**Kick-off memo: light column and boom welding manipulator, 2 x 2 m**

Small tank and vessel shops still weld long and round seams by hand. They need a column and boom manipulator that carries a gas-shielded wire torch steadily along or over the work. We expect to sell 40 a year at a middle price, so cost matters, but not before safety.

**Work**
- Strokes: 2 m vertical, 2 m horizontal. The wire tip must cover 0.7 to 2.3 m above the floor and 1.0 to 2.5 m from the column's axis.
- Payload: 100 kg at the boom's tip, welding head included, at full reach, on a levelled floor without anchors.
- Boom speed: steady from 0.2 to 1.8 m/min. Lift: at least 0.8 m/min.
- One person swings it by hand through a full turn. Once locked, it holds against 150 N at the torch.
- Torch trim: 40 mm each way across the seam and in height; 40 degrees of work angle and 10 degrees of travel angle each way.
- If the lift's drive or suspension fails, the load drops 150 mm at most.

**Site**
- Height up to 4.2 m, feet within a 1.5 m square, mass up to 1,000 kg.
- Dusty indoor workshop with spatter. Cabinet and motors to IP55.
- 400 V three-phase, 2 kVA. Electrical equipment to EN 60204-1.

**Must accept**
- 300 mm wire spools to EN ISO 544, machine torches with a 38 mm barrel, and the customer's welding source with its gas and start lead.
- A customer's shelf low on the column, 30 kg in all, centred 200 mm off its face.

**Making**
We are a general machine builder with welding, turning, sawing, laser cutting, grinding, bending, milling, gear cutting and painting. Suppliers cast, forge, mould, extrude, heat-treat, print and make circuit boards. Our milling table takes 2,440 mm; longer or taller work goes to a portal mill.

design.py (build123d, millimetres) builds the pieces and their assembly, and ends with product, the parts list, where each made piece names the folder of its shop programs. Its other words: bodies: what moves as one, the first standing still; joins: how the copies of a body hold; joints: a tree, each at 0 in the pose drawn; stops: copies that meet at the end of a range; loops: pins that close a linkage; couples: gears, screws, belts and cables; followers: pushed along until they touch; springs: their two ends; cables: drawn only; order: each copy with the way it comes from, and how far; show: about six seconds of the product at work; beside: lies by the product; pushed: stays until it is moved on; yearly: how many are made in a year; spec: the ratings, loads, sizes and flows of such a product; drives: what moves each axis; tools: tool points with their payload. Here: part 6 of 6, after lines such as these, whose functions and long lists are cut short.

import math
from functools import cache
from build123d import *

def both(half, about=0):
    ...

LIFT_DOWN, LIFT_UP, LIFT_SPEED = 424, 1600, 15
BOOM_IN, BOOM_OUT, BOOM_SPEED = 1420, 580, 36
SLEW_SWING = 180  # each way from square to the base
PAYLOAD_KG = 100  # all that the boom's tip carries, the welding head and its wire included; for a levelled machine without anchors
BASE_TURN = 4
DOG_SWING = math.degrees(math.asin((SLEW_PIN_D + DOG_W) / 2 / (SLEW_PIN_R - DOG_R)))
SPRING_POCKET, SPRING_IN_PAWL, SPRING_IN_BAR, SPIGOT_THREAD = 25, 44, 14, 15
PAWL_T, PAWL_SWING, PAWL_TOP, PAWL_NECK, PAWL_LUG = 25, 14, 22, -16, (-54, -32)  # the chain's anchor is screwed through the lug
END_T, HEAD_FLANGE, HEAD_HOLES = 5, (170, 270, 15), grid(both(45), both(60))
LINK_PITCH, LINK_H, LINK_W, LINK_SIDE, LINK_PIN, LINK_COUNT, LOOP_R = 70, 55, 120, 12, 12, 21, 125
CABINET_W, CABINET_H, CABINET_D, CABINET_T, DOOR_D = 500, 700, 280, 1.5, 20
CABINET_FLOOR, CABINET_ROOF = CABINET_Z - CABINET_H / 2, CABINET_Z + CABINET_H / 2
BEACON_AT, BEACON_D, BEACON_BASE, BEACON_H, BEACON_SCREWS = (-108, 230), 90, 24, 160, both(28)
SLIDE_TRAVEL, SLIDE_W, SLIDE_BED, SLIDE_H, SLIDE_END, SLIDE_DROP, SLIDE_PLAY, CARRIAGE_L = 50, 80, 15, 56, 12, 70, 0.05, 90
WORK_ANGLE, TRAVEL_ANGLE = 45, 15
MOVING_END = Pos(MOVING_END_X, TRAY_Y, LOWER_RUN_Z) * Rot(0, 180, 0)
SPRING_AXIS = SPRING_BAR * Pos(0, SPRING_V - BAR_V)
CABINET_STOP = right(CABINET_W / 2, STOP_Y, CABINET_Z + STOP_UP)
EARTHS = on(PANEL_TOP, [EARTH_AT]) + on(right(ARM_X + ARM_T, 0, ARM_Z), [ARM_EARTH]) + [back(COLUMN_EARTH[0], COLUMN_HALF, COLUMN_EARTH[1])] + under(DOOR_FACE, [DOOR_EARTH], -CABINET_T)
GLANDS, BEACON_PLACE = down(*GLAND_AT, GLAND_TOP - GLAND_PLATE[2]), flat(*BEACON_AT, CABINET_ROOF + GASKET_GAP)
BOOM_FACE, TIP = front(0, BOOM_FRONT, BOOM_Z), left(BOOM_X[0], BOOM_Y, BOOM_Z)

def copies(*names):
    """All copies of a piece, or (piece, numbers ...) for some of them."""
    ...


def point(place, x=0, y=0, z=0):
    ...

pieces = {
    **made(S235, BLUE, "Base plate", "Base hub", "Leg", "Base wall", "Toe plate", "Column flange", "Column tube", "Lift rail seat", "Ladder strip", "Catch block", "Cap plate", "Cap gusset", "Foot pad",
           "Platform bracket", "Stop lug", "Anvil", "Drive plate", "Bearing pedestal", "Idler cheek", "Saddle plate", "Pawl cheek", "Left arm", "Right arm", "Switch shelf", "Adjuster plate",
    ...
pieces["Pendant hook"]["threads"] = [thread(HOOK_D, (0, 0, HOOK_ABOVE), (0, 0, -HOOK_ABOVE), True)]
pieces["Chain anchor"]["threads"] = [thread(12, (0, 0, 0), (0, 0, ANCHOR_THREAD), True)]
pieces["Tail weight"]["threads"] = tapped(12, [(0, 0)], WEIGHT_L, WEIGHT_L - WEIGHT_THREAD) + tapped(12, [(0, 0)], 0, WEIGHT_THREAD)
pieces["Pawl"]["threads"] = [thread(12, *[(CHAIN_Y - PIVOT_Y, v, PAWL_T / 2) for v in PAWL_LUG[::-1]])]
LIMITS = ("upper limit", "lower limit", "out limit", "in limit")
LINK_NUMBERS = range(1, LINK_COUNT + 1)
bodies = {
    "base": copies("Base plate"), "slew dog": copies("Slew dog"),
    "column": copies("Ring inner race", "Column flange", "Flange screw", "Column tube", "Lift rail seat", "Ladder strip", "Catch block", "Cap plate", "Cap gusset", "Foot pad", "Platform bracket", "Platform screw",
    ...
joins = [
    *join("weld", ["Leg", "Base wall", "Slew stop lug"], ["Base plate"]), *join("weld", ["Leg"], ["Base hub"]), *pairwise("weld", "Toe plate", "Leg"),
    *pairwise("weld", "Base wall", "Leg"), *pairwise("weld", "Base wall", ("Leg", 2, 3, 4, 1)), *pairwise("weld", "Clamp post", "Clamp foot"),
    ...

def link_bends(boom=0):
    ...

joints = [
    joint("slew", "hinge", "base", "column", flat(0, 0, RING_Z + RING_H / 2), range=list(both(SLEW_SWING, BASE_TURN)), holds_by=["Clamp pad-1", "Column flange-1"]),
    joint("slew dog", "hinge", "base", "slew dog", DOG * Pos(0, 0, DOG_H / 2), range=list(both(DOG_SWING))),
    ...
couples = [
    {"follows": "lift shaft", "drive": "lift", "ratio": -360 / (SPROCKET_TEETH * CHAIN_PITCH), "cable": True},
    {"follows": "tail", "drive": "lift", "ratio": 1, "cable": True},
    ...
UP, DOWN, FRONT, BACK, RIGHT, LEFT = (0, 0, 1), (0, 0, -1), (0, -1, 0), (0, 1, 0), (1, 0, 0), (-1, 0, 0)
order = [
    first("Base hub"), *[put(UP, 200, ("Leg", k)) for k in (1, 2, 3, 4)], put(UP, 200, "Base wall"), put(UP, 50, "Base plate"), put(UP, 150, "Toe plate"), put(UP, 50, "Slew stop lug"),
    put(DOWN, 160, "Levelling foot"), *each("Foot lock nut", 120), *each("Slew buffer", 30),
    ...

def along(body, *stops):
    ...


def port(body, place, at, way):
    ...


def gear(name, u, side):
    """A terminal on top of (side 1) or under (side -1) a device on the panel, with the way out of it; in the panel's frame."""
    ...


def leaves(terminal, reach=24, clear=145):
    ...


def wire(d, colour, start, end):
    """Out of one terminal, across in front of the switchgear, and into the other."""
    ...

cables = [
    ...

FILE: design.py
    wire(4, "blue", leaves(gear("Safety relay", -7, 1)), [port("saddle", CABINET_STOP, (0, 0, -CABINET_T - 45), DOWN)]),
    wire(4, "blue", leaves(gear("outputs", 0, 1)), along("saddle", (point(BEACON_PLACE), DOWN), ((*BEACON_AT, CABINET_ROOF - 12), DOWN), ((BEACON_AT[0], 345, CABINET_ROOF - 40), BACK))),
    *[wire(4, "#7fb51e", leaves(gear("Power terminals", u, 1)), [port("saddle", place, at, way) for at, way in (((0, -18, 3), FRONT), ((0, -40, 25), UP))]) for u, place in zip((-46, -36), (EARTHS[0], EARTHS[3]))],
]


def boom_run(start, end, seconds, **held):
    steps = math.ceil(abs(end - start) / 50)
    places = [round(start + (end - start) * k / steps) for k in range(steps + 1)]
    return [{"move": {**held, "boom": boom, **{f"link {k}": round(bend - drawn, 3) for k, last, bend, drawn in zip(LINK_NUMBERS, link_bends(before), link_bends(boom), link_bends()) if min(last, bend) < 32}},
             "seconds": round(seconds / steps, 2), "steady": True} for before, boom in zip(places, places[1:])]


product = {
    "name": "Column and boom welding manipulator 2 x 2 m",
    "yearly": 40,
    "pieces": pieces,
    "bodies": bodies,
    "joins": joins,
    "joints": joints,
    "couples": couples,
    "loops": [{"between": [f"link {LINK_COUNT}", "boom"], "at": point(MOVING_END), "axis": [0, 1, 0]}],
    "followers": [{"joint": name, "between": [f"Switch plunger-{k + 1}", f"Striker-{k + 1}"], "toward": 1} for k, name in enumerate(LIMITS)]
    + [{"joint": "slew dog", "between": ["Slew dog-1", "Slew pin-1"], "pushed": True}],
    "stops": [{"joint": "lift", "at": LIFT_UP, "between": ["Buffer pad-2", "Lift buffer-1"]}, {"joint": "lift", "at": -LIFT_DOWN, "between": ["Buffer pad-1", "Lift buffer-2"]},
              {"joint": "boom", "at": BOOM_OUT, "between": ["Anvil-1", "Buffer-1"]}, {"joint": "boom", "at": -BOOM_IN, "between": ["Anvil-2", "Buffer-2"]},
              *[{"joint": name, "at": at, "between": ["Slew dog-1", buffer]} for name, ends in (("slew", both(SLEW_SWING, BASE_TURN)), ("slew dog", both(DOG_SWING)))
                for at, buffer in zip(ends, copies("Slew buffer"))],
              *[{"joint": name, "at": at, "between": pair} for name, swing, pair in (
                  ("cross slide", SLIDE_TRAVEL, ["Cross slide middle-1", "Cross slide bed-1"]), ("height slide", SLIDE_TRAVEL, ["Cross slide carriage-1", "Cross slide middle-1"]),
                  ("work angle", WORK_ANGLE, ["Torch swivel-1", "Swivel screw-2"]), ("travel angle", TRAVEL_ANGLE, ["Swivel screw-4", "Torch swivel-1"])) for at in both(swing)],
              {"joint": "pawl", "at": 0, "between": ["Pawl-1", "Spring bar-1"]}, {"joint": "pawl", "at": PAWL_SWING, "between": ["Pawl-1", "Saddle plate-1"]}],
    "springs": [{"copy": "Pawl spring-1", "from": ["saddle", point(SPRING_AXIS, z=SPRING_IN_BAR)], "to": ["pawl", point(SPRING_AXIS, z=-SPRING_IN_PAWL)]}],
    # Lift: 2.5 N m x 600 x 0.33 on a sprocket of 63.9 mm radius. Boom: the gearbox's 33 N m on a pinion of 20 mm radius.
    "drives": [{"joint": "lift", "by": ["Lift motor stator-1", "Lift motor rotor-1"], "rated": 7000, "peak": 9500, "speed": LIFT_SPEED, "brake": True},
               {"joint": "boom", "by": ["Boom motor stator-1", "Boom motor rotor-1"], "rated": 1500, "peak": 2300, "speed": BOOM_SPEED}],
    "tools": [{"on": "Head flange-1", "at": point(TIP, z=HEAD_FLANGE[2]), "payload_kg": PAYLOAD_KG}],
    "cables": cables,
    "beside": copies("Supply plug", "Welding plug"),
    "order": order,
    "show": [{"move": {"lift": 1200, "slew": 0, "boom": 0}, "seconds": 1.2}, *boom_run(0, -600, 0.8, lift=1200, slew=0), {"move": {"lift": 1200, "slew": -35, "boom": -600}, "seconds": 0.8},
             {"move": {"lift": 300, "slew": -35, "boom": -600}, "seconds": 0.8}, *boom_run(-600, 500, 2, lift=300, slew=-35), *boom_run(500, 0, 0.6, lift=300, slew=-35),
             {"move": {"lift": 0, "slew": 0, "boom": 0}, "seconds": 0.8}],
    # The watts are the supply's rating in VA, and IP55 holds for the cabinet and the motors, not for the welding head
    "spec": {"grams": 750000, "volts": 400, "watts": 2000, "ip": 55,
             "loads": [{"on": "Head flange-1", "newtons": round(PAYLOAD_KG * 9.81), "way": list(DOWN), "at": point(TIP, z=HEAD_FLANGE[2])}]},
}
